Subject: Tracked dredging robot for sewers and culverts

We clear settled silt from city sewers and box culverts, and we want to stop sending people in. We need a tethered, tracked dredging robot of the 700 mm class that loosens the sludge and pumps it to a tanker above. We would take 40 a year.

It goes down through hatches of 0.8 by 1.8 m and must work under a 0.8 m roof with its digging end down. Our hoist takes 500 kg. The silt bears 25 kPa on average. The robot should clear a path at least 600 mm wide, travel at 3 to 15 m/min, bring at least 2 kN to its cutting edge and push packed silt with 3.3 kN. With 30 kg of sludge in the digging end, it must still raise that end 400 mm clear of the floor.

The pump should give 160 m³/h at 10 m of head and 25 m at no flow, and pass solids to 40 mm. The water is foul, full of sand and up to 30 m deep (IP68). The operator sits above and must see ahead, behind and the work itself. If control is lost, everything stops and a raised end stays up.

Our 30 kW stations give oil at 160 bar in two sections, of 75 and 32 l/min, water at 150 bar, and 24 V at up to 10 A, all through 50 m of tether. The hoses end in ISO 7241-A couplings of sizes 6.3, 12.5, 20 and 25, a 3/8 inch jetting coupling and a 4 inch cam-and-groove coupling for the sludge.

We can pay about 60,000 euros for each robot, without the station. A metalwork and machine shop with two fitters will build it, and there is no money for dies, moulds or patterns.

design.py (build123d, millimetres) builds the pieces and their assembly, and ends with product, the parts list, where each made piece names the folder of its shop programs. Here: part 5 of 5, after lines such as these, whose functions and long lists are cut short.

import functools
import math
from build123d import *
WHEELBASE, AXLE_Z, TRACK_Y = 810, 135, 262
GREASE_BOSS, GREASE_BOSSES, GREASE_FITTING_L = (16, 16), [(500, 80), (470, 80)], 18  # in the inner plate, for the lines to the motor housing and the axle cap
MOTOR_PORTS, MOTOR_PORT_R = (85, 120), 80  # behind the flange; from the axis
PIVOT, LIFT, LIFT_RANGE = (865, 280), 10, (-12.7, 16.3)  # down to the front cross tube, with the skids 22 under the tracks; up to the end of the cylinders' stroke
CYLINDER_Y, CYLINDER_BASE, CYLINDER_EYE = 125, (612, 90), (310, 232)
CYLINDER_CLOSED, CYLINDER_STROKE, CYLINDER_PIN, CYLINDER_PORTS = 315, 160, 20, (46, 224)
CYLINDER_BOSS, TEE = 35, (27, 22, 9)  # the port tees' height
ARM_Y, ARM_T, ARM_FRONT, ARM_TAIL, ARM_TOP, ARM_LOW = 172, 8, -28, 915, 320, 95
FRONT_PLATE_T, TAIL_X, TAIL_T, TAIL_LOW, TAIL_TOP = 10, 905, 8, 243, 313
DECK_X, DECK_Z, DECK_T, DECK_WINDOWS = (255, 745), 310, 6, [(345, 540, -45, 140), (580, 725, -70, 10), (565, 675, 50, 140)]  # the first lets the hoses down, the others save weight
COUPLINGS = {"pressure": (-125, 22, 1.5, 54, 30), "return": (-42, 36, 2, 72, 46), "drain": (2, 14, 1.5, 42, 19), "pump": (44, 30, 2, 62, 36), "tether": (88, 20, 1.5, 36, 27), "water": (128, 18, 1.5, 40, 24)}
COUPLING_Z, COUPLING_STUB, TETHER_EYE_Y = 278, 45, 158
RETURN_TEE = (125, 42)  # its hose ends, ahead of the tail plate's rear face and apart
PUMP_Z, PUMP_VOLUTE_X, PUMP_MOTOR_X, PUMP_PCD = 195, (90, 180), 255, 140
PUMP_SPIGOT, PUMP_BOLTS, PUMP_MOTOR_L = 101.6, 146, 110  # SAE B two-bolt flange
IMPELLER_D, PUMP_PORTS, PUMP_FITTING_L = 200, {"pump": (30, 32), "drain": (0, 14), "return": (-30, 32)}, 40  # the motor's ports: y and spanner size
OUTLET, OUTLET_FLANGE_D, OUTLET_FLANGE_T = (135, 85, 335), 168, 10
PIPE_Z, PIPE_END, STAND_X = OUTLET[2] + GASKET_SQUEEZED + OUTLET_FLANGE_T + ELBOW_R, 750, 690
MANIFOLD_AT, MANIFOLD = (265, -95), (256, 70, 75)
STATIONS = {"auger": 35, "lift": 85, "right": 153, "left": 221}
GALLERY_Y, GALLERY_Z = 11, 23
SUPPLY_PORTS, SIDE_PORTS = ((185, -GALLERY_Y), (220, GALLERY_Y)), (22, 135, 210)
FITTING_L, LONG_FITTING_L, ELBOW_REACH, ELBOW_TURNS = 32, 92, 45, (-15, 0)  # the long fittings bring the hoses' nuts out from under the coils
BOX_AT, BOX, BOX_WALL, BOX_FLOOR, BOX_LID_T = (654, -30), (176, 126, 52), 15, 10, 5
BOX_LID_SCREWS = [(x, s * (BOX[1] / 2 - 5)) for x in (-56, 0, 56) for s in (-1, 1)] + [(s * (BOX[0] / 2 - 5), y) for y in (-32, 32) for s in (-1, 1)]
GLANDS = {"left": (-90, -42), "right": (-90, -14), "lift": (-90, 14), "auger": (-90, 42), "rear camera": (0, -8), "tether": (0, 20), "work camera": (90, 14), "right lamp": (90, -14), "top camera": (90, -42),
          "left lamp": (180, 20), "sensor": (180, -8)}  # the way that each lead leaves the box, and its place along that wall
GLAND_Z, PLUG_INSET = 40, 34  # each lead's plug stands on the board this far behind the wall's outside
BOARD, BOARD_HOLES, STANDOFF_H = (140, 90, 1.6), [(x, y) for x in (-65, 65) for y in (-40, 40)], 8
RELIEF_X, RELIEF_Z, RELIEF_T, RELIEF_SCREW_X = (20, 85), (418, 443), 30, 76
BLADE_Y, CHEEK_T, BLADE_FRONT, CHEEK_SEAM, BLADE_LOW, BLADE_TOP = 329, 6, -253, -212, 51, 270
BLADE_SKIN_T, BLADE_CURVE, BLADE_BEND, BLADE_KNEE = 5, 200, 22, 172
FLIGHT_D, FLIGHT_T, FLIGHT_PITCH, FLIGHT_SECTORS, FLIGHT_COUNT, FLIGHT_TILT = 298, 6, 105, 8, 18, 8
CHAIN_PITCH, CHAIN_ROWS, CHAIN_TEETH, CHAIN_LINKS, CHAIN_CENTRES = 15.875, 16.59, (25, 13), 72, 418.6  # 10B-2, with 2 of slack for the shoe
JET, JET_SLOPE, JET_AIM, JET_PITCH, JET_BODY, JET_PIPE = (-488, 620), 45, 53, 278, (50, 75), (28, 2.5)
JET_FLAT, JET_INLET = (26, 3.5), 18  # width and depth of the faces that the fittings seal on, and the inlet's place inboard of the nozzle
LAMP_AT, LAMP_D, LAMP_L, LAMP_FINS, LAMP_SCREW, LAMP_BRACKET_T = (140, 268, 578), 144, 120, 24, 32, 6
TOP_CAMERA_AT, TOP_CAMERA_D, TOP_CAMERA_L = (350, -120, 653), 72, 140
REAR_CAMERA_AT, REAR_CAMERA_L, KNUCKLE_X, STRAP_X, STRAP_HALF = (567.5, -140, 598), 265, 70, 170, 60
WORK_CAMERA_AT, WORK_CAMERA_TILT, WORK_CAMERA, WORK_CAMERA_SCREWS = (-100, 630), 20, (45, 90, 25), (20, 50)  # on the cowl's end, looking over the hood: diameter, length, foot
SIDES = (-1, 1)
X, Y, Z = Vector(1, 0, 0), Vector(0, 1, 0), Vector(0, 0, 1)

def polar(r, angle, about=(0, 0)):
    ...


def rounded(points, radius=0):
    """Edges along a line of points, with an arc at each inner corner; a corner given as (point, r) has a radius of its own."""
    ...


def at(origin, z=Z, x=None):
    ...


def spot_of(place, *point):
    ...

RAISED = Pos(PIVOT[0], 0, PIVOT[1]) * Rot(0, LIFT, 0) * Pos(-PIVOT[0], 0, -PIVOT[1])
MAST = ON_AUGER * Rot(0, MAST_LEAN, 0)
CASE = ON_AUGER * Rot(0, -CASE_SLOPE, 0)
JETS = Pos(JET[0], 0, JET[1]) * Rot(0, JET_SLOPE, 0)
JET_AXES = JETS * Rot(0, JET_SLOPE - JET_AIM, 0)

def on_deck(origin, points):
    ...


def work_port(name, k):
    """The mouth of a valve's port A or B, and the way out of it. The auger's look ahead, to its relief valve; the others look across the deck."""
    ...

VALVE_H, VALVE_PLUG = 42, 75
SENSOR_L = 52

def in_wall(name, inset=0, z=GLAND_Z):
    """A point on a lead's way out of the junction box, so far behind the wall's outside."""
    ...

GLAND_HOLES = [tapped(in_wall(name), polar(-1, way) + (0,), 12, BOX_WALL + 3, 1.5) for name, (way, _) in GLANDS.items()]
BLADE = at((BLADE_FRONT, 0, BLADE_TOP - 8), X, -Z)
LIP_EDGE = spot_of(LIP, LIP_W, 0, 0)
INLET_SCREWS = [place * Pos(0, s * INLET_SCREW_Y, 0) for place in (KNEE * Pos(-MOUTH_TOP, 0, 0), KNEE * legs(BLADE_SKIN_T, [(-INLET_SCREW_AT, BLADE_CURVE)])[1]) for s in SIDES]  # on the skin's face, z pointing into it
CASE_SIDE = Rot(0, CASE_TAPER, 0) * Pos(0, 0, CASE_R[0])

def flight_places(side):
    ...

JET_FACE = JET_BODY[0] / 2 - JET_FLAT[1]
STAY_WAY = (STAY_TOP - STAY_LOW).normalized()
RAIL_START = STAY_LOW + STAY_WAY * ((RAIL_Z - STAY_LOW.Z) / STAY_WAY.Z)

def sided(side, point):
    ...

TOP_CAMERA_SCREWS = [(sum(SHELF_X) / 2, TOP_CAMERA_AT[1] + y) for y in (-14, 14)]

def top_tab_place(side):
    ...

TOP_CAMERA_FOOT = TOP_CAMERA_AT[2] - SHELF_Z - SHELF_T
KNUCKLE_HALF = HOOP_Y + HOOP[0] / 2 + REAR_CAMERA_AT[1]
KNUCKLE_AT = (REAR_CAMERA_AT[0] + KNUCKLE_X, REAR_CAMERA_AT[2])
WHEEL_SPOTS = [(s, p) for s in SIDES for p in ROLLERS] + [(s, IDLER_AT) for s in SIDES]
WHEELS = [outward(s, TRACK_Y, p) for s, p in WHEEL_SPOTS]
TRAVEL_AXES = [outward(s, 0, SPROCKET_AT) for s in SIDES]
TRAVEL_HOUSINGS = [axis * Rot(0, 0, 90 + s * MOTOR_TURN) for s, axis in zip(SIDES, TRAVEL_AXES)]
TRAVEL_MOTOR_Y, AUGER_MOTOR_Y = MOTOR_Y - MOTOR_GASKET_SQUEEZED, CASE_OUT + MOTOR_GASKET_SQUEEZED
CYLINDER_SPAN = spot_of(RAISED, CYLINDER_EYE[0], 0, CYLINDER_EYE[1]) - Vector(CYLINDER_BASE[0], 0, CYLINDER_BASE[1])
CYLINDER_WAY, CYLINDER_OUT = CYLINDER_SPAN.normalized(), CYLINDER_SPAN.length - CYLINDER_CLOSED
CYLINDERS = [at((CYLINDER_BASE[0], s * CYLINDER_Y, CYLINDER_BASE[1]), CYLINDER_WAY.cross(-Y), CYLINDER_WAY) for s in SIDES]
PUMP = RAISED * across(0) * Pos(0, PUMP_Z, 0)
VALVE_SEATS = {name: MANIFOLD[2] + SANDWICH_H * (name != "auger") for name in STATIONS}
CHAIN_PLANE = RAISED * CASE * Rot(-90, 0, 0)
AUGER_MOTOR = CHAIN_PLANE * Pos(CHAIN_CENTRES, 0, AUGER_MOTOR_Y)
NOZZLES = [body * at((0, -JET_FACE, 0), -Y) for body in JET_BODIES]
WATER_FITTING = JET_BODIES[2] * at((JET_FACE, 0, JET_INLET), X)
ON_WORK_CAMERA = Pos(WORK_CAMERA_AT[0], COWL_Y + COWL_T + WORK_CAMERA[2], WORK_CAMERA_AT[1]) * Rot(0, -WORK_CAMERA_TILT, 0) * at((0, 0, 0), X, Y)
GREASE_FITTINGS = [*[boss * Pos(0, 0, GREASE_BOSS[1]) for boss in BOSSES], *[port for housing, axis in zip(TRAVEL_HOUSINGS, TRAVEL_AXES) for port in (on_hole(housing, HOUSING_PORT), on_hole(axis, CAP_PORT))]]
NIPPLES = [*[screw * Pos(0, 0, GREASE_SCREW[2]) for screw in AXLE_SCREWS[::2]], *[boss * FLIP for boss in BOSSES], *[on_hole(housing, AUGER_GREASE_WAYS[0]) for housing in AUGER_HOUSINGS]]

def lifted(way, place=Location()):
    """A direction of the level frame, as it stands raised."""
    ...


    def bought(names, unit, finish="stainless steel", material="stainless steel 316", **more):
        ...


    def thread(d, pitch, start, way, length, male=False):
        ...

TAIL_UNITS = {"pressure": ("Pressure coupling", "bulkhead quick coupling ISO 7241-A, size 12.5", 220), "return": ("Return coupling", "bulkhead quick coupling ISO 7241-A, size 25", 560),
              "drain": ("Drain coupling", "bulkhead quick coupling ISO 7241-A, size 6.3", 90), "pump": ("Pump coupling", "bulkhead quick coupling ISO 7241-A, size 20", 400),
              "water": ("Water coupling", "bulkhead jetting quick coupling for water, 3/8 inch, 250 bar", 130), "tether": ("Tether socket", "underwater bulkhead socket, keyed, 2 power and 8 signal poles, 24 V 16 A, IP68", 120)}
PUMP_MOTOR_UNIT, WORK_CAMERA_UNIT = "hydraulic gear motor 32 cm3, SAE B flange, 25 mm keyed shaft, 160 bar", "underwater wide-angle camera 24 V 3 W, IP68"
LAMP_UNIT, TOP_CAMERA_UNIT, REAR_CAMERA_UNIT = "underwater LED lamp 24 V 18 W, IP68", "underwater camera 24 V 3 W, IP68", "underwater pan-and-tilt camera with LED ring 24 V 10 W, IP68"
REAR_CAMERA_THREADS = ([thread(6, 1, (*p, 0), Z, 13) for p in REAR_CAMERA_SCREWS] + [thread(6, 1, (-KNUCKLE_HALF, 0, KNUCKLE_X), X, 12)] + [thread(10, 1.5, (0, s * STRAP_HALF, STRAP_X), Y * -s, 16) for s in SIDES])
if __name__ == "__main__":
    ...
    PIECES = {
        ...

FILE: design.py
        **bought("Lamp", LAMP_UNIT, "#9c9c98 paint", "aluminium A380", grams=1700, threads=[thread(8, 1.25, (s * LAMP_SCREW, 0, 0), Z, 14) for s in SIDES]), **bought("Lamp glass", LAMP_UNIT, "clear", "glass", grams=180),
        **bought("Top camera", TOP_CAMERA_UNIT, grams=1100, threads=[thread(6, 1, (-TOP_CAMERA_FOOT, y - TOP_CAMERA_AT[1], x - TOP_CAMERA_AT[0]), X, 13) for x, y in TOP_CAMERA_SCREWS]),
        **bought("Top camera glass", TOP_CAMERA_UNIT, "clear", "glass", grams=18),
        **bought("Work camera", WORK_CAMERA_UNIT, grams=450, threads=[thread(6, 1, (-WORK_CAMERA[2], 0, z), X, 10) for z in WORK_CAMERA_SCREWS]), **bought("Work camera glass", WORK_CAMERA_UNIT, "clear", "glass", grams=7),
        **bought("Rear camera", REAR_CAMERA_UNIT, grams=3800, threads=REAR_CAMERA_THREADS), **bought("Rear camera glass", REAR_CAMERA_UNIT, "clear", "glass", grams=125),
    }

    # Order of assembly

    def lot(name, count=1, k=0):
        """The k-th lot of so many copies."""
        return [f"{name}-{k * count + n + 1}" for n in range(count)]

    def put(copies, way=None, travel=None, **more):
        copies = [copy if copy[0] == "@" or copy[-1].isdigit() else copy + "-1" for copy in copies.split(", ")] if isinstance(copies, str) else copies
        return {"put": copies, **({"from": tuple(way), "travel": travel} if way else {}), **more}

    def each(copies, way, travel):
        return [put([copy], way, travel) for copy in copies]

    def moves(*ways):
        return [tuple(way) for way in ways]

    def both(name, count, travel, way=1):
        """A lot on each side, from outboard or, if way is -1, from inboard."""
        return [put(lot(name, count, k), Y * (s * way), travel) for k, s in enumerate(SIDES)]

    def group(name, *steps):
        GROUPS[name] = steps
        return {"group": name, "steps": list(steps)}

    def members(*steps):
        return [copy for step in steps for name in step.get("put", ()) for copy in (members(*GROUPS[name[1:]]) if name[0] == "@" else [name])]

    def nipple(n):
        return put(lot("Flush nipple", 1, n), NIPPLES[n].z_axis.direction, 15)

    def line_fitting(n):
        return put(lot("Grease fitting", 1, n), GREASE_FITTINGS[n].z_axis.direction, 15)

    def wheel_group(k):
        out = Y * WHEEL_SPOTS[k][0]
        ends = [(2 * k, -out), (2 * k + 1, out)]
        body = [put(lot("Track roller", 1, k))] if k < 8 else [put(lot("Idler hub", 1, k - 8)), *[put(lot("Idler disc", 1, n - 16), way, 40) for n, way in ends]]
        bearings = [put(lot("Wheel bearing inner ring", 1, n) + lot("Wheel bearing outer ring", 1, n), way, 40) for n, way in ends]
        return group(f"wheel {k + 1}", *body, bearings[0], put(lot("Wheel axle", 1, k), out, 135), bearings[1],
                     *[step for n, way in ends for step in each(lot("Sleeve ring", 1, n) + lot("Seal sleeve", 1, n) + lot("Wheel seal", 2, n), way, 25)])

    def track_unit(k):
        side, out = ("left", "right")[k], Y * SIDES[k]
        one = lambda name, n=0, count=1: lot(name, 1, k * count + n)
        bearing = lambda n: one("Axle bearing outer ring", n, 2) + one("Axle bearing inner ring", n, 2)
        seals = lambda n, way: each(one("Inner axle seal", n, 2) + one("Axle seal", n, 2), way, 30)
        wheel = lambda n, way, travel: (wheel_group(n), put(f"@wheel {n + 1}", way, travel), put(lot("Grease screw", 1, n), -out, 26), nipple(n))
        return [
            group(f"{side} housing", put(one("Motor housing")), *seals(0, out)), put(f"@{side} housing", path=moves(-out * 50, X * 250)), put(lot("Housing screw", 4, k), out, 45),
            *[step for n in (2 * k, 2 * k + 1) for step in (nipple(10 + n), line_fitting(n))], line_fitting(4 + 2 * k),
            group(f"{side} sprocket", put(one("Drive axle")), put(one("Track sprocket"), out, 75), put(lot("Sprocket bolt", 6, k), out, 80)), put(f"@{side} sprocket", out, 150),
            put(bearing(0), -out, 60), put(one("Shaft circlip"), -out, 30), put(one("Bore circlip"), -out, 30),  # each bearing is driven on by its inner ring, and slides in its seat
            group(f"{side} travel motor", put(one("Travel motor") + one("Travel motor shaft")), put(one("Travel motor gasket"), out, 60)),
            put(f"@{side} travel motor", path=moves(-out * 56, X * 250)), put(lot("Travel motor screw", 2, k), path=moves(-out * 167, X * 250)),
            group(f"{side} tensioner", put(one("Fork bar")), put(one("Fork cheek", 0, 2), -Y, 10), put(one("Fork cheek", 1, 2), Y, 10), put(one("Tension rod"), X, 45), put(one("Tension nut", 0, 2), -X, 30),
                  put(one("Tension lock nut"), X, 60), put(one("Tension nut", 1, 2), X, 50)),
            put(f"@{side} tensioner", -X, 300),
            *wheel(8 + k, -X, 220), *[step for n in range(4 * k, 4 * k + 4) for step in wheel(n, out, 150)],
            group(f"{side} axle cap", put(one("Axle cap")), *seals(1, -out), line_fitting(5 + 2 * k)), put(f"@{side} axle cap", out, 60), put(bearing(1), out, 35), put(one("End cover"), out, 15),
            group(f"{side} outer plate", put(one("Outer track plate")), put(lot("Cover spacer", 4, k), out, 15)),
            put(f"@{side} outer plate", out, 60), put(lot("Post screw", 4, k) + lot("Cap screw", 4, k) + [f"Axle screw-{n + 1}" for n in (*range(4 * k, 4 * k + 4), 8 + k)], out, 40),
            put(one("Rubber track"), in_place="wound"),  # endless: levered on over the idler while that is drawn back
            group(f"{side} cover", put(one("Track cover")), put(one("Port lid"), out, 10), put(one("Port lid screw"), out, 15)),
            put(f"@{side} cover", out, 20), put(lot("Cover washer", 4, k), out, 10), put(lot("Cover bolt", 4, k), out, 25)]

    def auger_side(k):
        side, out = ("left", "right")[k], Y * SIDES[k]
        one, sectors = lambda name: lot(name, 1, k), lot("Flight sector", FLIGHT_COUNT, k)
        return [
            group(f"{side} auger bearing", put(one("Auger housing")), put(one("Grease way plug"), -out, 20), nipple(14 + k), put(one("Auger bearing cup"), -out, 45),
                  *each(lot("Inner auger seal", 2, k) + one("Auger seal"), out, 35), put(one("Auger shim"), -out, 20), put(one("Case ring"), -out, 15)),
            *each(one("Auger bearing cone") + one("Auger sleeve"), out, 120), put(f"@{side} auger bearing", out, 320), put(lot("Auger housing screw", 6, k), out, 120), put(one("Hub key"), lifted(X, CASE), 15),
            group(f"{side} hub", put(one("Auger hub")), put(one("Seal shroud"), -out, 25)), put(f"@{side} hub", out, 260), put(one("Hub spacer"), out, 120),
            group(f"{side} drum", put(one("Drum")), put(one("Drum disc"), out, 100), *[put(sectors[n::FLIGHT_SECTORS], lifted(X, flight_places(SIDES[k])[n]), 80) for n in range(FLIGHT_SECTORS)]),
            put(f"@{side} drum", out, 320), put(lot("Drum bolt", 6, k) + one("Draw screw"), out, 230)]

    def cage_side(k):
        s, side = SIDES[k], ("Left", "Right")[k]
        stay = {"at": tuple(spot_of(RAISED, *sided(s, RAIL_START))), "axis": tuple(lifted(sided(s, STAY_WAY))), "angle": 2 * s}
        return group(f"{side.lower()} cage side", put(f"{side} hoop"), put(f"{side} rail", -Vector(stay["axis"]), 170, turn=stay), put(lot("Stay foot", 1, k) + lot("Post foot", 1, k), -UP, 20),
                     put(lot("Cover tab", 2, k), Y * -s, 60), put(lot("Top tab", 1, k), lifted(-X, top_tab_place(s)), 40), put(lot("Lamp bracket", 1, k), Y * s, 40))

    GROUPS = {}
    AHEAD, UP, ALONG_MAST, OFF_MAST, OFF_CASE, ALONG_STALK, OVER_JETS = lifted(-X), lifted(Z), lifted(Z, MAST), lifted(X, MAST), lifted(Z, CASE * CASE_SIDE), lifted(X, JETS), lifted(Z, JETS)
    CHASSIS_STEPS = [
        put("Main cross tube"), put(lot("Base lug", 4), -X, 40), *both("Pivot horn", 1, 50), put("Inner track plate-1", -Y, 20), put("Front cross tube", Y, 30), put("Inner track plate-2", Y, 20),
        *both("Track post", 4, 20), *both("Tension bracket", 1, 20), *both("Grease boss", 2, 20), *track_unit(0), *track_unit(1)]
    FRAME_STEPS = [
        group("cross member", put("Frame cross tube"), put(lot("Rod lug", 4), -UP, 30)),  # its four lugs are reamed in line now, before the arms shut their axis
        group("lift frame", put("@cross member"), put("Deck", UP, 20), *both("Lift arm", 1, 20), put("Front plate", AHEAD, 30), put("Tail plate", -AHEAD, 30), put(lot("Tether eye", 2), -AHEAD, 20), put("Rear lifting eye", UP, 20),
              put("Bulkhead", UP, 50), put(lot("Bulkhead rib", 2), -AHEAD, 50), put(lot("Bulkhead foot", 2) + lot("Post pad", 2), UP, 30), put(lot("Lifting eye", 2), AHEAD, 20), *both("Pivot bush", 1, 20, -1),
              group("valve block", put("Manifold"), put(lot("Port plug", 2), AHEAD, 20), put(lot("Port plug", 2, 1), -AHEAD, 20), put(lot("Hose fitting", 2), AHEAD, 20), put(lot("Long hose fitting", 6), Y, 20),
                    put("Test point, Relief cartridge, Pressure sensor", -Y, 45), put("Check plate, Relief plate-1, Relief plate-2", UP, 20), put("Travel valve-1, Travel valve-2, Auger valve, Lift valve", UP, 20),
                    put(lot("Valve screw", 4) + lot("Long valve screw", 12), UP, 110)),
              put("@valve block", UP, 100), put(lot("Manifold screw", 4), -UP, 20), *each(lot("Supply elbow", 2), -UP, 60),
              group("junction box", put("Junction box"), put(lot("Standoff", 4), UP, 55), put("Valve driver board", UP, 45), put(lot("Board screw", 4), UP, 45),
                    *[put(gland, lifted(-Vector(h["along"])), 15) for gland, h in zip(lot("Cable gland", len(GLANDS)), GLAND_HOLES)],  # the leads are drawn in, crimped and plugged while the box is open
                    put("Box ring", UP, 10), put("Box lid", UP, 10), put(lot("Box lid screw", len(BOX_LID_SCREWS)), UP, 20)),
              put("@junction box", UP, 50), put(lot("Box screw", 4), -UP, 20),
              *[step for k in (0, 1) for step in (group(f"cylinder {k + 1}", put(lot("Cylinder barrel", 1, k) + lot("Cylinder rod", 1, k)), put(lot("Port tee", 2, k), CYLINDER_WAY.cross(-Y), 15)),
                                                  put(f"@cylinder {k + 1}", -CYLINDER_WAY, 120))],
              *[put(lot(name, 1, 2 + k), Y * -s, 55) for name in ("Cylinder pin", "Cylinder pin screw") for k, s in enumerate(SIDES)],
              put("Pump casing, Pump impeller", -UP, 320), put(lot("Pump screw", 4), AHEAD, 30), put("Suction gasket", AHEAD, 20), put("Pump motor, Pump motor shaft", path=moves(-AHEAD * 60, -UP * 220)), put(lot("Pump motor screw", 2), -AHEAD, 32),
              group("discharge", put("Discharge elbow"), put("Outlet flange", -UP, 20), put("Discharge pipe", -AHEAD, 20), put("Pipe stand", -UP, 40), put("Hose adaptor", -AHEAD, 20)),
              put("Outlet gasket", UP, 20), put("@discharge", path=moves(UP * 60, -AHEAD * 40, UP * 300)), put(lot("Outlet bolt", 4), UP, 300), *each(lot("Stand bolt", 2), UP, 20),
              put("Auger relief valve", -Y, 50), put(lot("Relief valve screw", 2), -Y, 40)),
        put("@lift frame", Z, 350)]
    PIN_STEPS = [*[put(lot(name, count, k), path=moves(Y * (-s * 35), -Z * 76, X * 150)) for name, count in (("Pivot pin", 1), ("Pivot pin screw", 3)) for k, s in enumerate(SIDES)],
                 *both("Grease nipple", 1, 15), *both("Cylinder pin", 1, 55, -1), *both("Cylinder pin screw", 1, 20, -1)]
    TAIL_STEPS = [put([f"{part}-1" for part, *_ in TAIL_UNITS.values()], -AHEAD, 60), put([f"{part} nut-1" for part, *_ in TAIL_UNITS.values()], path=moves(AHEAD * 45, UP * 400)), put("Return tee", path=moves(AHEAD * 22, UP * 400))]
    HEAD_STEPS = [
        group("head", put("Blade back"), put("Blade top", UP, 20), put("Blade floor", AHEAD, 30), put(lot("Throat wall", 2), AHEAD, 110), put("Blade skin", AHEAD, 30), put("Blade lip", AHEAD, 30), *both("Blade cheek", 1, 15), *both("Blade ear", 1, 15),
              put("Suction tube", -AHEAD, 40), put(lot("Head bracket", 2), -AHEAD, 250), put("Head flange", -AHEAD, 30),
              put("Hood", AHEAD, 300), *both("Hood rib", 1, 15), put("Visor bar", UP, 30), put("Mast plate", ALONG_MAST, 380), put(lot("Stalk seat", 2), OVER_JETS, 30),
              group("chain case", put("Right case plate"), put("Case band", -Y, 20), put("Left case plate", -Y, 20), put("Case rim", OFF_CASE, 20), put("Drain boss", -UP, 20), *both("Case ear", 1, 20)),
              put("@chain case", lifted(X, CASE), 560), put(lot("Case bolt", 6), OFF_MAST, 30),  # the case is a weldment of its own, bored and faced before it goes in
              put(lot("Skid", 2), -UP, 60), *both("Skid bolt", 2, 20), put("Inlet guard", AHEAD, 30),
              *[put(bolt, lifted(-Z, BLADE * place), 20) for bolt, place in zip(lot("Inlet guard bolt", 4), INLET_SCREWS)],
              group("auger shaft", put("Auger shaft"), put("Sprocket key", lifted(X, CASE), 15), put("Auger sprocket", Y, 160), put("Auger set screw", lifted(-Z, CASE), 45)), put("@auger shaft", Y, 500),
              group("auger motor", put("Auger motor, Auger motor shaft"), put("Auger motor gasket", -Y, 60), put("Motor sprocket", -Y, 50), put("Motor set screw", lifted(-Z, CASE), 25)), put("@auger motor", Y, 150), put(lot("Auger motor screw", 2), Y, 150),
              put("Roller chain", in_place="threaded"),  # wound in through the case's open rim and joined above it, while the auger's shaft still lies loose
              *auger_side(0), *auger_side(1), put("Port plug-6", -UP, 20),
              group("case lid", put("Case lid"), put("Case gasket", -OFF_CASE, 10), put("Shoe screw", -OFF_CASE, 90), put("Shoe lock nut", OFF_CASE, 75), *each(lot("Shoe jam nut", 2), OFF_CASE, 25), put("Chain shoe", Y, 50)),
              put("@case lid", OFF_CASE, 70), put(lot("Case lid screw", 8), OFF_CASE, 18), put("Port plug-5", OFF_CASE, 15),
              group("motor guard", put("Motor guard"), put("Guard flange", OFF_MAST, 20), put("Guard hanger", ALONG_MAST, 20), put("Motor cowl", Y, 20), put("Cowl end", Y, 20)),
              put("@motor guard", path=moves(OFF_MAST * 3, ALONG_MAST * 300)), put(lot("Hanger nut", 2), ALONG_MAST, 20), put(lot("Hanger bolt", 2), ALONG_MAST, 35),
              put("Guard lid", OFF_MAST, 15), put(lot("Guard lid bolt", 6), OFF_MAST, 25), put("Oil pipe stem", -Y, 80), put("Oil pipe", -Y, 30), put("Oil pipe union", -ALONG_MAST, 20),
              *[group(f"stalk {k + 1}", put(lot("Jet stalk", 1, k)), put(lot("Stalk foot", 1, k), ALONG_STALK, 15), put(lot("Clamp saddle", 1, k), -ALONG_STALK, 15)) for k in (0, 1)],
              put("@stalk 1", -ALONG_STALK, 30), put("@stalk 2", -ALONG_STALK, 30), put(lot("Stalk bolt", 4), -ALONG_STALK, 20),
              group("jet bar", put("Middle jet body"), *both("Jet pipe", 1, 20), put("Left jet body", -Y, 20), put("Right jet body", Y, 20), *both("Jet plug", 1, 20), put("Hose fitting-3", lifted(X, JET_AXES), 20),
                    *[put(lot("Nozzle inlet", 1, k) + lot("Nozzle shell", 1, k), lifted(-Z, JET_AXES), 20) for k in range(3)]),
              put("@jet bar", -ALONG_STALK, 50), put(lot("Clamp cap", 2), -ALONG_STALK, 30), put(lot("Clamp screw", 4), -ALONG_STALK, 65)),
        put("@head", AHEAD, 150), *[put(lot("Head bolt", 3, k), path=moves(AHEAD * 25, Y * (s * 250))) for k, s in enumerate(SIDES)]]
    CAGE_STEPS = [
        cage_side(0), cage_side(1),
        group("cage", put("@left cage side"), put("Camera plate, Earth boss", -AHEAD, 20), put("Camera brace", -Y, 15), put("@right cage side", Y, 50), put("Camera shelf", -UP, 30)), put("@cage", path=moves(UP * 15, -AHEAD * 30, UP * 450)),
        *[step for k, s in enumerate(SIDES) for n, bolt in enumerate(lot("Cage bolt", 4, k)) for step in [put(bolt, path=moves(UP * 18, Y * (s * 50), UP * 500)) if n == 2 else put(bolt, UP, 18)]],
        *[put(lot("Lamp", 1, k) + lot("Lamp glass", 1, k), Y * s, 60) for k, s in enumerate(SIDES)], put(lot("Lamp screw", 4), -AHEAD, 20), put("Top camera, Top camera glass", UP, 30), put(lot("Top camera screw", 2), -UP, 20),
        put("Rear camera, Rear camera glass", -AHEAD, 100), put(lot("Rear camera screw", 3), AHEAD, 20), put("Brace screw", -Y, 20), put("Camera guard", -Y, 150), put("Camera guard bolt-1", -UP, 20), put("Camera guard bolt-2", UP, 20),
        put("Work camera, Work camera glass", UP, 100), put(lot("Work camera screw", 2), path=moves(-Y * 15, UP * 200)),
        *[step for k, s in enumerate(SIDES) for step in (put(("Left side cover", "Right side cover")[k], path=moves(Y * (s * 8), -AHEAD * 40, Y * (s * 150))), put(lot("Side cover screw", 3, k)[:2], Y * s, 12),
                                                       put(lot("Side cover screw", 3, k)[2:], lifted(-Z, top_tab_place(s)), 12))]]

    # What moves as one

    def wheel_body(k):
        return [copy for copy in members(put(f"@wheel {k + 1}")) if not copy.startswith(("Wheel axle", "Wheel bearing inner", "Seal sleeve", "Sleeve ring"))]

    WHEEL_NAMES = [f"{side} roller {n + 1}" for side in ("left", "right") for n in range(4)] + ["left idler", "right idler"]
    BODIES = {
        **{f"{side} sprocket": members(put(f"@{side} sprocket")) + lot("Travel motor shaft", 1, k) + lot("Axle bearing inner ring", 2, k) + lot("Shaft circlip", 1, k) for k, side in enumerate(("left", "right"))},
        **{name: wheel_body(k) for k, name in enumerate(WHEEL_NAMES)},
        **{f"{side} barrel": lot("Cylinder barrel", 1, k) + lot("Port tee", 2, k) for k, side in enumerate(("left", "right"))},
        **{f"{side} rod": lot("Cylinder rod", 1, k) for k, side in enumerate(("left", "right"))},
        "auger": members(put("@auger shaft, @left drum, @right drum")) + [copy for name, count in (("Auger bearing cone", 2), ("Auger sleeve", 2), ("Hub key", 2), ("Auger hub", 2), ("Seal shroud", 2), ("Hub spacer", 2), ("Drum bolt", 12), ("Draw screw", 2)) for copy in lot(name, count)],
        "auger motor shaft": ["Auger motor shaft-1", "Motor sprocket-1", "Motor set screw-1"],
        "impeller": ["Pump impeller-1", "Pump motor shaft-1"]}
    MOVING = {copy for body in BODIES.values() for copy in body}

    def joined(kind, text):
        """Pairs 'A & B', copy with copy; 'A 2' stands for both copies of A."""
        def some(words):
            name, _, count = words.rpartition(" ")
            return lot(name, int(count)) if count.isdigit() else [words if words[-1].isdigit() else words + "-1"]
        pairs = [sorted((some(words) for words in pair.split(" & ")), key=len) for pair in text.split(", ")]
        return [[copy, few[n * len(few) // len(many)], kind] for few, many in pairs for n, copy in enumerate(many)]

    def hinge(name, on, spot, axis=Y, moves=None, **more):
        return {"name": name, "type": "hinge", "on": on, "moves": moves or name, "at": tuple(spot), "axis": tuple(axis), **more}

    # Hoses and cables

    def run(body, radius, *points):
        """Points with directions along a line of corners, each rounded; on the lift frame they are given level."""
        edges = rounded([spot_of(RAISED, *p) if body == "lift frame" else Vector(p) for p in points], radius)
        steps = [(edge, share) for edge in edges for share in ((0,) if edge.geom_type == GeomType.LINE else (0, 0.5))] + [(edges[-1], 1)]
        return [[body, tuple(edge @ share), tuple(edge % share)] for edge, share in steps]

    def cable(d, *corners, end=(), bend=3.6):
        return {"d": d, "finish": "black rubber", "through": run("lift frame", bend * d, *corners) + list(end)}

    def into(body, place, *point):
        """The end of a hose that arrives against the place's z."""
        return [[body, tuple(spot_of(place, *point)), tuple(spot_of(place, 0, 0, -1) - spot_of(place, 0, 0, 0))]]

    def from_valve(name, k, *onward):
        """Out of a work port's fitting and straight on for the first of these lengths; each further one is a place (x, z) along the lane that it has reached."""
        mouth, out = work_port(name, k)
        start = Vector(*MANIFOLD_AT, DECK_Z) + mouth + out * (FITTING_L if name == "auger" else LONG_FITTING_L)
        corner = start + out * onward[0]
        return tuple(start), tuple(corner), *[(x or corner.X, corner.Y, z or corner.Z) for x, z in onward[1:]]

    def from_box(name, out):
        """From a header on the board through its gland, to so far outside the box."""
        return [tuple(Vector(*BOX_AT, DECK_Z) + p) for p in (in_wall(name, PLUG_INSET, BOX_FLOOR + STANDOFF_H + BOARD[2]), in_wall(name, PLUG_INSET), in_wall(name, -out))]

    def lead(name, out, high, *corners, lane=None):
        """Out of the box, up to z = high, at y = lane if that is given, and on round the corners."""
        *inside, (x, y, z) = from_box(name, out)
        return cable(6, *inside, (x, y, z), (x, y if lane is None else lane, high), *corners, bend=3.3)

    def to_tail(name, x, reach=COUPLING_STUB, aside=0):
        return (x, COUPLINGS[name][0] - aside, COUPLING_Z), (TAIL_X + TAIL_T - reach, COUPLINGS[name][0] - aside, COUPLING_Z)

    def from_pump(name):
        return [(x, PUMP_PORTS[name][0], PUMP_Z) for x in (PUMP_MOTOR_X + PUMP_MOTOR_L + PUMP_FITTING_L, 540)]

    def from_elbow(k):
        return [(*polar(r, ELBOW_TURNS[k], on_deck(MANIFOLD_AT, SUPPLY_PORTS)[k]), DECK_Z - FITTING_L) for r in (ELBOW_REACH, 120)]

    def to_travel_motor(k, port):
        return into("chassis", TRAVEL_HOUSINGS[k] * at((0, MOTOR_PORT_R, TRAVEL_MOTOR_Y - MOTOR_PORTS[port]), Y), 0, 0, 0)

    def grease_line(k, n):
        """From a boss in the inner plate, up between two rollers and aft to the motor housing (n = 0) or the axle cap."""
        start, port = spot_of(GREASE_FITTINGS[2 * k + n], 0, 0, GREASE_FITTING_L), GREASE_FITTINGS[4 + 2 * k + n]
        before, end = [spot_of(port, 0, 0, GREASE_FITTING_L + out) for out in (24, 0)]
        lane = end.Y if n else start.Y + SIDES[k] * 22
        over = [] if n else [(690, end.Y, AXLE_Z)]
        return {"d": 6, "finish": "black rubber", "through": run("chassis", 20, start, (start.X, lane, start.Z), (start.X, lane, AXLE_Z), *over, *[before] * (not n), end)}

    def cross_hose(x, dip):
        """From the left cylinder's tee to the right one's, in a bow."""
        top, tip = CYLINDER_BOSS + TEE[2], CYLINDER_Y - TEE[1]
        corners = [(-tip, top), *[(s * (tip - 36), z) for s, z in ((-1, top), (-1, top - dip), (1, top - dip), (1, top))], (tip, top)]
        *most, (_, point, way) = run("left barrel", 36, *[spot_of(CYLINDERS[0], x, 0, z) + Y * (CYLINDER_Y + y) for y, z in corners])
        return {"d": 10, "finish": "black rubber", "through": [*most, ["right barrel", point, way]]}

    def to_auger_motor(port, z):
        tip, way = spot_of(CASE, CHAIN_CENTRES, AUGER_MOTOR_Y + MOTOR_PORTS[port], -MOTOR_PORT_R), spot_of(CASE, 0, 0, -1) - spot_of(CASE, 0, 0, 0)
        return tuple(tip + way * ((z - tip.Z) / way.Z)), tuple(tip)

    RELIEF_Y, RELIEF_OUT = -ARM_Y - RELIEF_T / 2 - 2, (RELIEF_X[0] + 10, FITTING_L - ARM_Y)
    VALVE_TOPS = {name: (MANIFOLD_AT[0] + x, MANIFOLD_AT[1], DECK_Z + VALVE_SEATS[name] + VALVE_PLUG) for name, x in STATIONS.items()}
    SENSOR_TIP = (MANIFOLD_AT[0] + SIDE_PORTS[2], MANIFOLD_AT[1] - MANIFOLD[1] / 2 - SENSOR_L, DECK_Z + GALLERY_Z)
    WATER_START = spot_of(JET_AXES, JET_FACE + FITTING_L, JET_PITCH - JET_INLET, 0)
    HOSES = [
        cable(20, *from_elbow(0), *to_tail("pressure", 760)), cable(20, from_elbow(1)[0], to_tail("return", 0, *RETURN_TEE)[1]),
        cable(28, *from_pump("pump"), *to_tail("pump", 705)), cable(28, *from_pump("return"), *to_tail("return", 705, RETURN_TEE[0])), cable(10, *from_pump("drain"), *to_tail("drain", 705)),
        # The hoses to the travel motors and the cylinders are held at their ends only; their loops pay out as the head rises.
        cable(15, *from_valve("left", 1, 55, (None, 246)), (545, -92, 242), (640, -92, 215), end=to_travel_motor(0, 0)),
        cable(15, *from_valve("left", 0, 64, (None, 246)), (572, -64, 248), (640, -64, 222), end=to_travel_motor(0, 1)),
        cable(15, *from_valve("right", 0, 55, (None, 235), (550, 200)), (630, 66, 222), (660, 66, 222), end=to_travel_motor(1, 1)),
        cable(15, *from_valve("right", 1, 73, (None, 246), (540, 246)), (600, 92, 250), (640, 92, 250), end=to_travel_motor(1, 0)),
        cable(10, *from_valve("lift", 0, 90, (415, 385), (500, 385)), (485, CYLINDER_Y, 335), end=into("right barrel", CYLINDERS[1], CYLINDER_PORTS[1], 0, CYLINDER_BOSS + TEE[0])),
        cable(10, *from_valve("lift", 1, 103, (525, None)), (525, CYLINDER_Y, 280), (665, CYLINDER_Y, 280), (650, CYLINDER_Y, 230),
              end=into("right barrel", CYLINDERS[1], CYLINDER_PORTS[0], 0, CYLINDER_BOSS + TEE[0])),
        cross_hose(CYLINDER_PORTS[0], 75), cross_hose(CYLINDER_PORTS[1], 90),  # the second hangs under the pump motor's hoses
        *[cable(15, *from_valve("auger", k, out), (RELIEF_X[1] + FITTING_L + out, RELIEF_Y, z), (RELIEF_X[1] + FITTING_L, RELIEF_Y, z)) for k, out, z in zip((1, 0), (51, 58), RELIEF_Z)],
        *[cable(15, (*RELIEF_OUT, z), (RELIEF_OUT[0], -40, z), (to_auger_motor(port, z)[0][0], 40, z), *to_auger_motor(port, z)) for port, z in zip((1, 0), RELIEF_Z)],
        cable(13, tuple(WATER_START), tuple(spot_of(JET_AXES, 80, JET_PITCH - JET_INLET, 0)), (-350, 232, 510), (-280, 232, 460), (-170, 192, 385), (150, 192, 385), (300, 155, 375), (690, 155, 375), *to_tail("water", 810))]
    GREASE_LINES = [grease_line(k, n) for k in (0, 1) for n in (0, 1)]
    LEADS = [
        lead("sensor", 47, 425, (520, SENSOR_TIP[1] - 26, 425), (520, SENSOR_TIP[1] - 26, SENSOR_TIP[2]), (SENSOR_TIP[0], SENSOR_TIP[1] - 26, SENSOR_TIP[2]), SENSOR_TIP),
        *[lead(name, 54, high, (*VALVE_TOPS[name][:2], high), VALVE_TOPS[name], lane=MANIFOLD_AT[1]) for name, high in (("left", 523), ("right", 531), ("lift", 539), ("auger", 547))],
        *[lead(name, out, 588, (508, s * 160, 588), (186, s * 160, 588), (186, s * LAMP_AT[1], LAMP_AT[2]), (LAMP_AT[0] + 22, s * LAMP_AT[1], LAMP_AT[2])) for name, s, out in (("left lamp", -1, 47), ("right lamp", 1, 111))],
        lead("top camera", 46, 405, (612, 0, 405), (535, 0, TOP_CAMERA_AT[2]), (535, *TOP_CAMERA_AT[1:]), (TOP_CAMERA_AT[0] + TOP_CAMERA_L + 18, *TOP_CAMERA_AT[1:])),
        lead("work camera", 111, 597, (200, 141, 597), (130, 150, 660), *[tuple(spot_of(ON_WORK_CAMERA, 0, 0, WORK_CAMERA[1] + out)) for out in (50, 18)]),
        lead("rear camera", 47, KNUCKLE_AT[1], (KNUCKLE_AT[0], -38, KNUCKLE_AT[1]), (KNUCKLE_AT[0], REAR_CAMERA_AT[1] + KNUCKLE_HALF + 18, KNUCKLE_AT[1])),
        cable(6, *from_box("tether", 50), *to_tail("tether", 820), bend=3.3)]

    product = {
        "name": "Tracked sewer dredging robot",
        "yearly": 40,
        "pieces": PIECES,
        "bodies": {"chassis": ["Main cross tube-1"], "lift frame": [copy for copy in members(*FRAME_STEPS, *TAIL_STEPS, *HEAD_STEPS, *CAGE_STEPS) if copy not in MOVING], **BODIES},
        "joins": [
            # TIG welds
            *joined("weld", "Inner track plate 2 & Main cross tube, Inner track plate 2 & Front cross tube, Pivot horn 2 & Main cross tube, Base lug 4 & Main cross tube, Track post 8 & Inner track plate 2"),
            *joined("weld", "Tension bracket 2 & Inner track plate 2, Grease boss 4 & Inner track plate 2, Cover spacer 8 & Outer track plate 2, Idler disc 4 & Idler hub 2, Fork cheek 4 & Fork bar 2"),
            *joined("weld", "Rod lug 4 & Frame cross tube, Deck & Frame cross tube, Lift arm 2 & Frame cross tube, Lift arm 2 & Deck, Lift arm 2 & Front plate, Lift arm 2 & Tail plate, Tether eye 2 & Tail plate, Rear lifting eye & Tail plate"),
            *joined("weld", "Lift arm 2 & Bulkhead, Bulkhead rib 2 & Bulkhead, Bulkhead foot 2 & Lift arm 2, Bulkhead foot 2 & Bulkhead, Lifting eye 2 & Bulkhead, Post pad 2 & Lift arm 2"),
            *joined("weld", "Outlet flange & Discharge elbow, Discharge elbow & Discharge pipe, Discharge pipe & Hose adaptor, Discharge pipe & Pipe stand"),
            *joined("weld", "Blade top & Blade back, Blade floor & Blade back, Blade skin & Blade top, Blade lip & Blade skin, Blade lip & Blade floor, Blade ear 2 & Blade back, Blade cheek 2 & Blade skin, Blade cheek 2 & Blade top"),
            *joined("weld", "Throat wall 2 & Blade back, Throat wall 2 & Blade top, Throat wall 2 & Blade floor, Throat wall 2 & Blade skin"),
            *joined("weld", "Blade ear 2 & Blade cheek 2, Suction tube & Blade back, Suction tube & Head flange, Head bracket 2 & Head flange, Head bracket 2 & Blade back, Head bracket 2 & Blade top"),
            *joined("weld", "Case band & Left case plate, Case band & Right case plate, Left case plate & Case ear-1, Right case plate & Case ear-2, Head bracket 2 & Hood, Hood rib 2 & Hood, Visor bar & Hood"),
            *joined("weld", "Case rim & Left case plate, Case rim & Right case plate, Case rim & Case band, Drain boss & Case band"),
            *joined("weld", "Head bracket 2 & Mast plate, Stalk seat 2 & Hood, Motor guard & Guard flange, Motor guard & Guard hanger, Motor cowl & Motor guard, Cowl end & Motor cowl"),
            *joined("weld", "Jet stalk 2 & Stalk foot 2, Jet stalk 2 & Clamp saddle 2, Jet pipe 2 & Middle jet body, Jet pipe-1 & Left jet body, Jet pipe-2 & Right jet body"),
            *[join for k, side in ((1, "Left"), (2, "Right")) for join in joined("weld", ", ".join(f"{side} hoop & {other}" for other in (f"Stay foot-{k}", f"Post foot-{k}", f"{side} rail", f"Top tab-{k}", f"Lamp bracket-{k}", "Camera shelf"))
                                                                                 + f", {side} rail & Cover tab-{2 * k - 1}, {side} rail & Cover tab-{2 * k}")],
            *joined("weld", "Left hoop & Camera plate, Left hoop & Camera brace, Left hoop & Earth boss"),
            # braze-welded by torch with brass rod
            *joined("weld", f"Drum disc 2 & Drum 2, Flight sector {2 * FLIGHT_COUNT} & Drum 2"),
            *[[a, b, "weld"] for k in (0, 1) for sectors in [lot("Flight sector", FLIGHT_COUNT, k)] for a, b in zip(sectors, sectors[1:])],
            *[[copy, (lot("Track roller", 8) + lot("Idler hub", 2))[n // count], "press"] for name, count in (("Wheel bearing outer ring", 2), ("Wheel seal", 4)) for n, copy in enumerate(lot(name, 10 * count))],
            *[[lot(name, 2, k)[n], f"{seat}-{k + 1}", "press"] for name in ("Inner axle seal", "Axle seal") for k in (0, 1) for n, seat in enumerate(("Motor housing", "Axle cap"))],
            *joined("press", "Axle bearing inner ring 4 & Drive axle 2, End cover 2 & Axle cap 2, Pivot bush 2 & Lift arm 2"),
            *joined("press", "Auger bearing cup 2 & Auger housing 2, Inner auger seal 4 & Auger housing 2, Auger seal 2 & Auger housing 2, Auger bearing cone 2 & Auger shaft, Auger sleeve 2 & Auger shaft, Seal shroud 2 & Auger hub 2"),
            *joined("press", "Nozzle shell 3 & Nozzle inlet 3"),
            *joined("crimp", "Oil pipe & Oil pipe stem, Oil pipe & Oil pipe union")],  # cutting rings, drawn tight by their nuts
        "joints": [
            *[hinge(f"{side} sprocket", "chassis", spot_of(TRAVEL_AXES[k], 0, 0, TRACK_Y)) for k, side in enumerate(("left", "right"))],
            *[hinge(name, "chassis", wheel.position) for name, wheel in zip(WHEEL_NAMES, WHEELS)],
            hinge("lift", "chassis", (PIVOT[0], 0, PIVOT[1]), moves="lift frame", range=LIFT_RANGE),
            *[hinge(f"{side} barrel", "chassis", CYLINDERS[k].position) for k, side in enumerate(("left", "right"))],
            *[{"name": f"{side} rod", "type": "slide", "on": f"{side} barrel", "moves": f"{side} rod", "at": tuple(CYLINDERS[k].position), "axis": tuple(CYLINDER_WAY), "range": (-CYLINDER_OUT, CYLINDER_STROKE - CYLINDER_OUT)}
              for k, side in enumerate(("left", "right"))],
            hinge("auger", "lift frame", CHAIN_PLANE.position), hinge("auger motor shaft", "lift frame", AUGER_MOTOR.position), hinge("impeller", "lift frame", PUMP.position, -AHEAD)],
        "loops": [{"between": [f"{side} rod", "lift frame"], "at": tuple(CYLINDERS[k].position + CYLINDER_SPAN), "axis": (0, 1, 0)} for k, side in enumerate(("left", "right"))],
        "stops": [{"joint": "lift", "at": LIFT_RANGE[0], "between": ["Lift arm-1", "Front cross tube-1"]}],
        "couples": [*[{"follows": f"{side} idler", "drive": f"{side} sprocket", "between": [f"Idler disc-{2 * k}", f"Track sprocket-{k}"], "belt": f"Rubber track-{k}"} for k, side in ((1, "left"), (2, "right"))],
                    *[{"follows": name, "drive": name.split()[0] + " sprocket", "between": [f"Track roller-{n + 1}", f"Track sprocket-{n // 4 + 1}"], "belt": f"Rubber track-{n // 4 + 1}"} for n, name in enumerate(WHEEL_NAMES[:8])],
                    {"follows": "auger motor shaft", "drive": "auger", "between": ["Motor sprocket-1", "Auger sprocket-1"], "belt": "Roller chain-1"}],
        "rolls": {"along": (-1, 0, 0), "wheels": [["left sprocket", "Track sprocket-1"], ["right sprocket", "Track sprocket-2"]]},  # it runs on the tracks that these sprockets drive
        "drives": [*[{"joint": f"{side} sprocket", "by": [f"Travel motor-{k}", f"Travel motor shaft-{k}"], "rated": 350, "peak": 450, "speed": 138} for k, side in ((1, "left"), (2, "right"))],  # peak: at the relief plates' 155 bar
                   {"joint": "lift", "by": ["Cylinder barrel-1", "Cylinder rod-1"], "rated": 9000, "peak": 10500, "speed": 6.5},
                   {"joint": "auger", "by": ["Auger motor-1", "Auger motor shaft-1"], "rated": 400, "peak": 440, "speed": 600},  # peak: at the cross-port relief valve's 110 bar
                   {"joint": "impeller", "by": ["Pump motor-1", "Pump motor shaft-1"], "rated": 62, "peak": 70, "speed": 13200}],  # 32 cm3 at 135 and 153 bar across the motor
        "tools": [{"on": "Blade lip-1", "at": tuple(spot_of(RAISED, *LIP_EDGE)), "payload_kg": 30}],
        # Oil: 160 bar from a 30 kW station with two sections, so that the pump's load never starves the tracks or the auger. Both come back by the return coupling.
        # One section, whose flow sets the pump's speed, sends up to 75 l/min by the pump coupling straight to the pump motor: 2200 rpm and 14.3 kW. The pump takes 10.7 kW for 100 m3/h of sludge at 18 m, and 12.5 kW for 160 m3/h at 10 m.
        # The other, pressure-compensated and of 32 l/min, feeds the manifold's four valves: the auger takes 14 at its working 45 rpm, the tracks 2 to 9, and the lift 6 while it moves. The check plate holds the head up.
        # A relief plate under each travel valve opens at 155 bar either way, which holds a jammed track to 450 N m.
        # The orbital motors have no drain line: their shaft seals bear the pressure at the outlet, which the valves throttle.
        # The pump does not prime itself: it starts and works flooded, in 300 mm of liquid or more, and in a drier sewer the jets make up the water.
        # The chain case is an oil bath of its own, filled by the oil pipe up to the level plug and emptied by the plug under the auger.
        # Every wheel, sprocket and auger seal is purged with grease after work, by nipples that stand still: seven on the inboard face of each track frame, reached with the head up, and one on each auger housing.
        # 24 V, 6 A at most, from the station by the tether socket to the board, behind a 10 A fuse; each plug has a resettable fuse of its own. Self-protected switches pulse the eight valve coils (1 A each, four at a time),
        # whose current is measured and held: a hot coil needs 18 V with its switch, shunt and fuse, and 50 m of 2 x 2.5 mm2 leave 19.8 V. Two more switch the lamps (0.75 A each), and a master switch cuts all coils if the link or a switch fails.
        # The board also feeds three cameras (0.7 A together) and the pressure sensor, which it reads.
        # 5 V, 0.1 A, from its own regulator feeds the controller and the RS-485 link, which leaves with the video by the same socket.
        # The stop buttons are on the station and the handset: they stop both oil sections and the jet water pump, open the water's dump valve there and cut the 24 V. All valves centre: tracks, auger and head are held.
        "cables": HOSES + GREASE_LINES + LEADS,
        "tolerances": {"together": [["Outer track plate", "Track post"]]},
        "order": CHASSIS_STEPS + FRAME_STEPS + PIN_STEPS + TAIL_STEPS + HEAD_STEPS + CAGE_STEPS,
        "show": [{"light": True, "seconds": 0.4}, {"move": {"lift": -11, "auger": -180, "impeller": 360}, "seconds": 1.4},
                 {"move": {"roll": 400, "auger": -900, "impeller": 1800}, "seconds": 2.2, "steady": True},
                 {"move": {"lift": 14, "auger": -1080, "impeller": 2160}, "seconds": 1.6}, {"move": {"lift": 0, "roll": 0}, "seconds": 1.4}],
        "spec": {"grams": 380000, "size": [1600, 700, None], "volts": 24, "watts": 145, "ip": 68, "use": "vehicle, outdoor, wet",
                 "loads": [{"in": "Manifold-1", "bar": 160}, {"joint": "auger", "newton_metres": 440}, {"on": "Blade back-1", "newtons": 3300, "way": tuple(-AHEAD)}],
                 "flows": [{"of": "water", "bar": 2.5, "in": tuple(spot_of(RAISED, BLADE_FRONT + 25, 0, BLADE_KNEE)), "out": tuple(spot_of(RAISED, PIPE_END + 60, OUTLET[1], PIPE_Z)), "bore": 40},
                           {"of": "water", "bar": 150, "in": tuple(spot_of(WATER_FITTING, 0, 0, FITTING_L - 5)), "out": tuple(spot_of(NOZZLES[0], 0, 0, 70)), "bore": 6}]},
    }
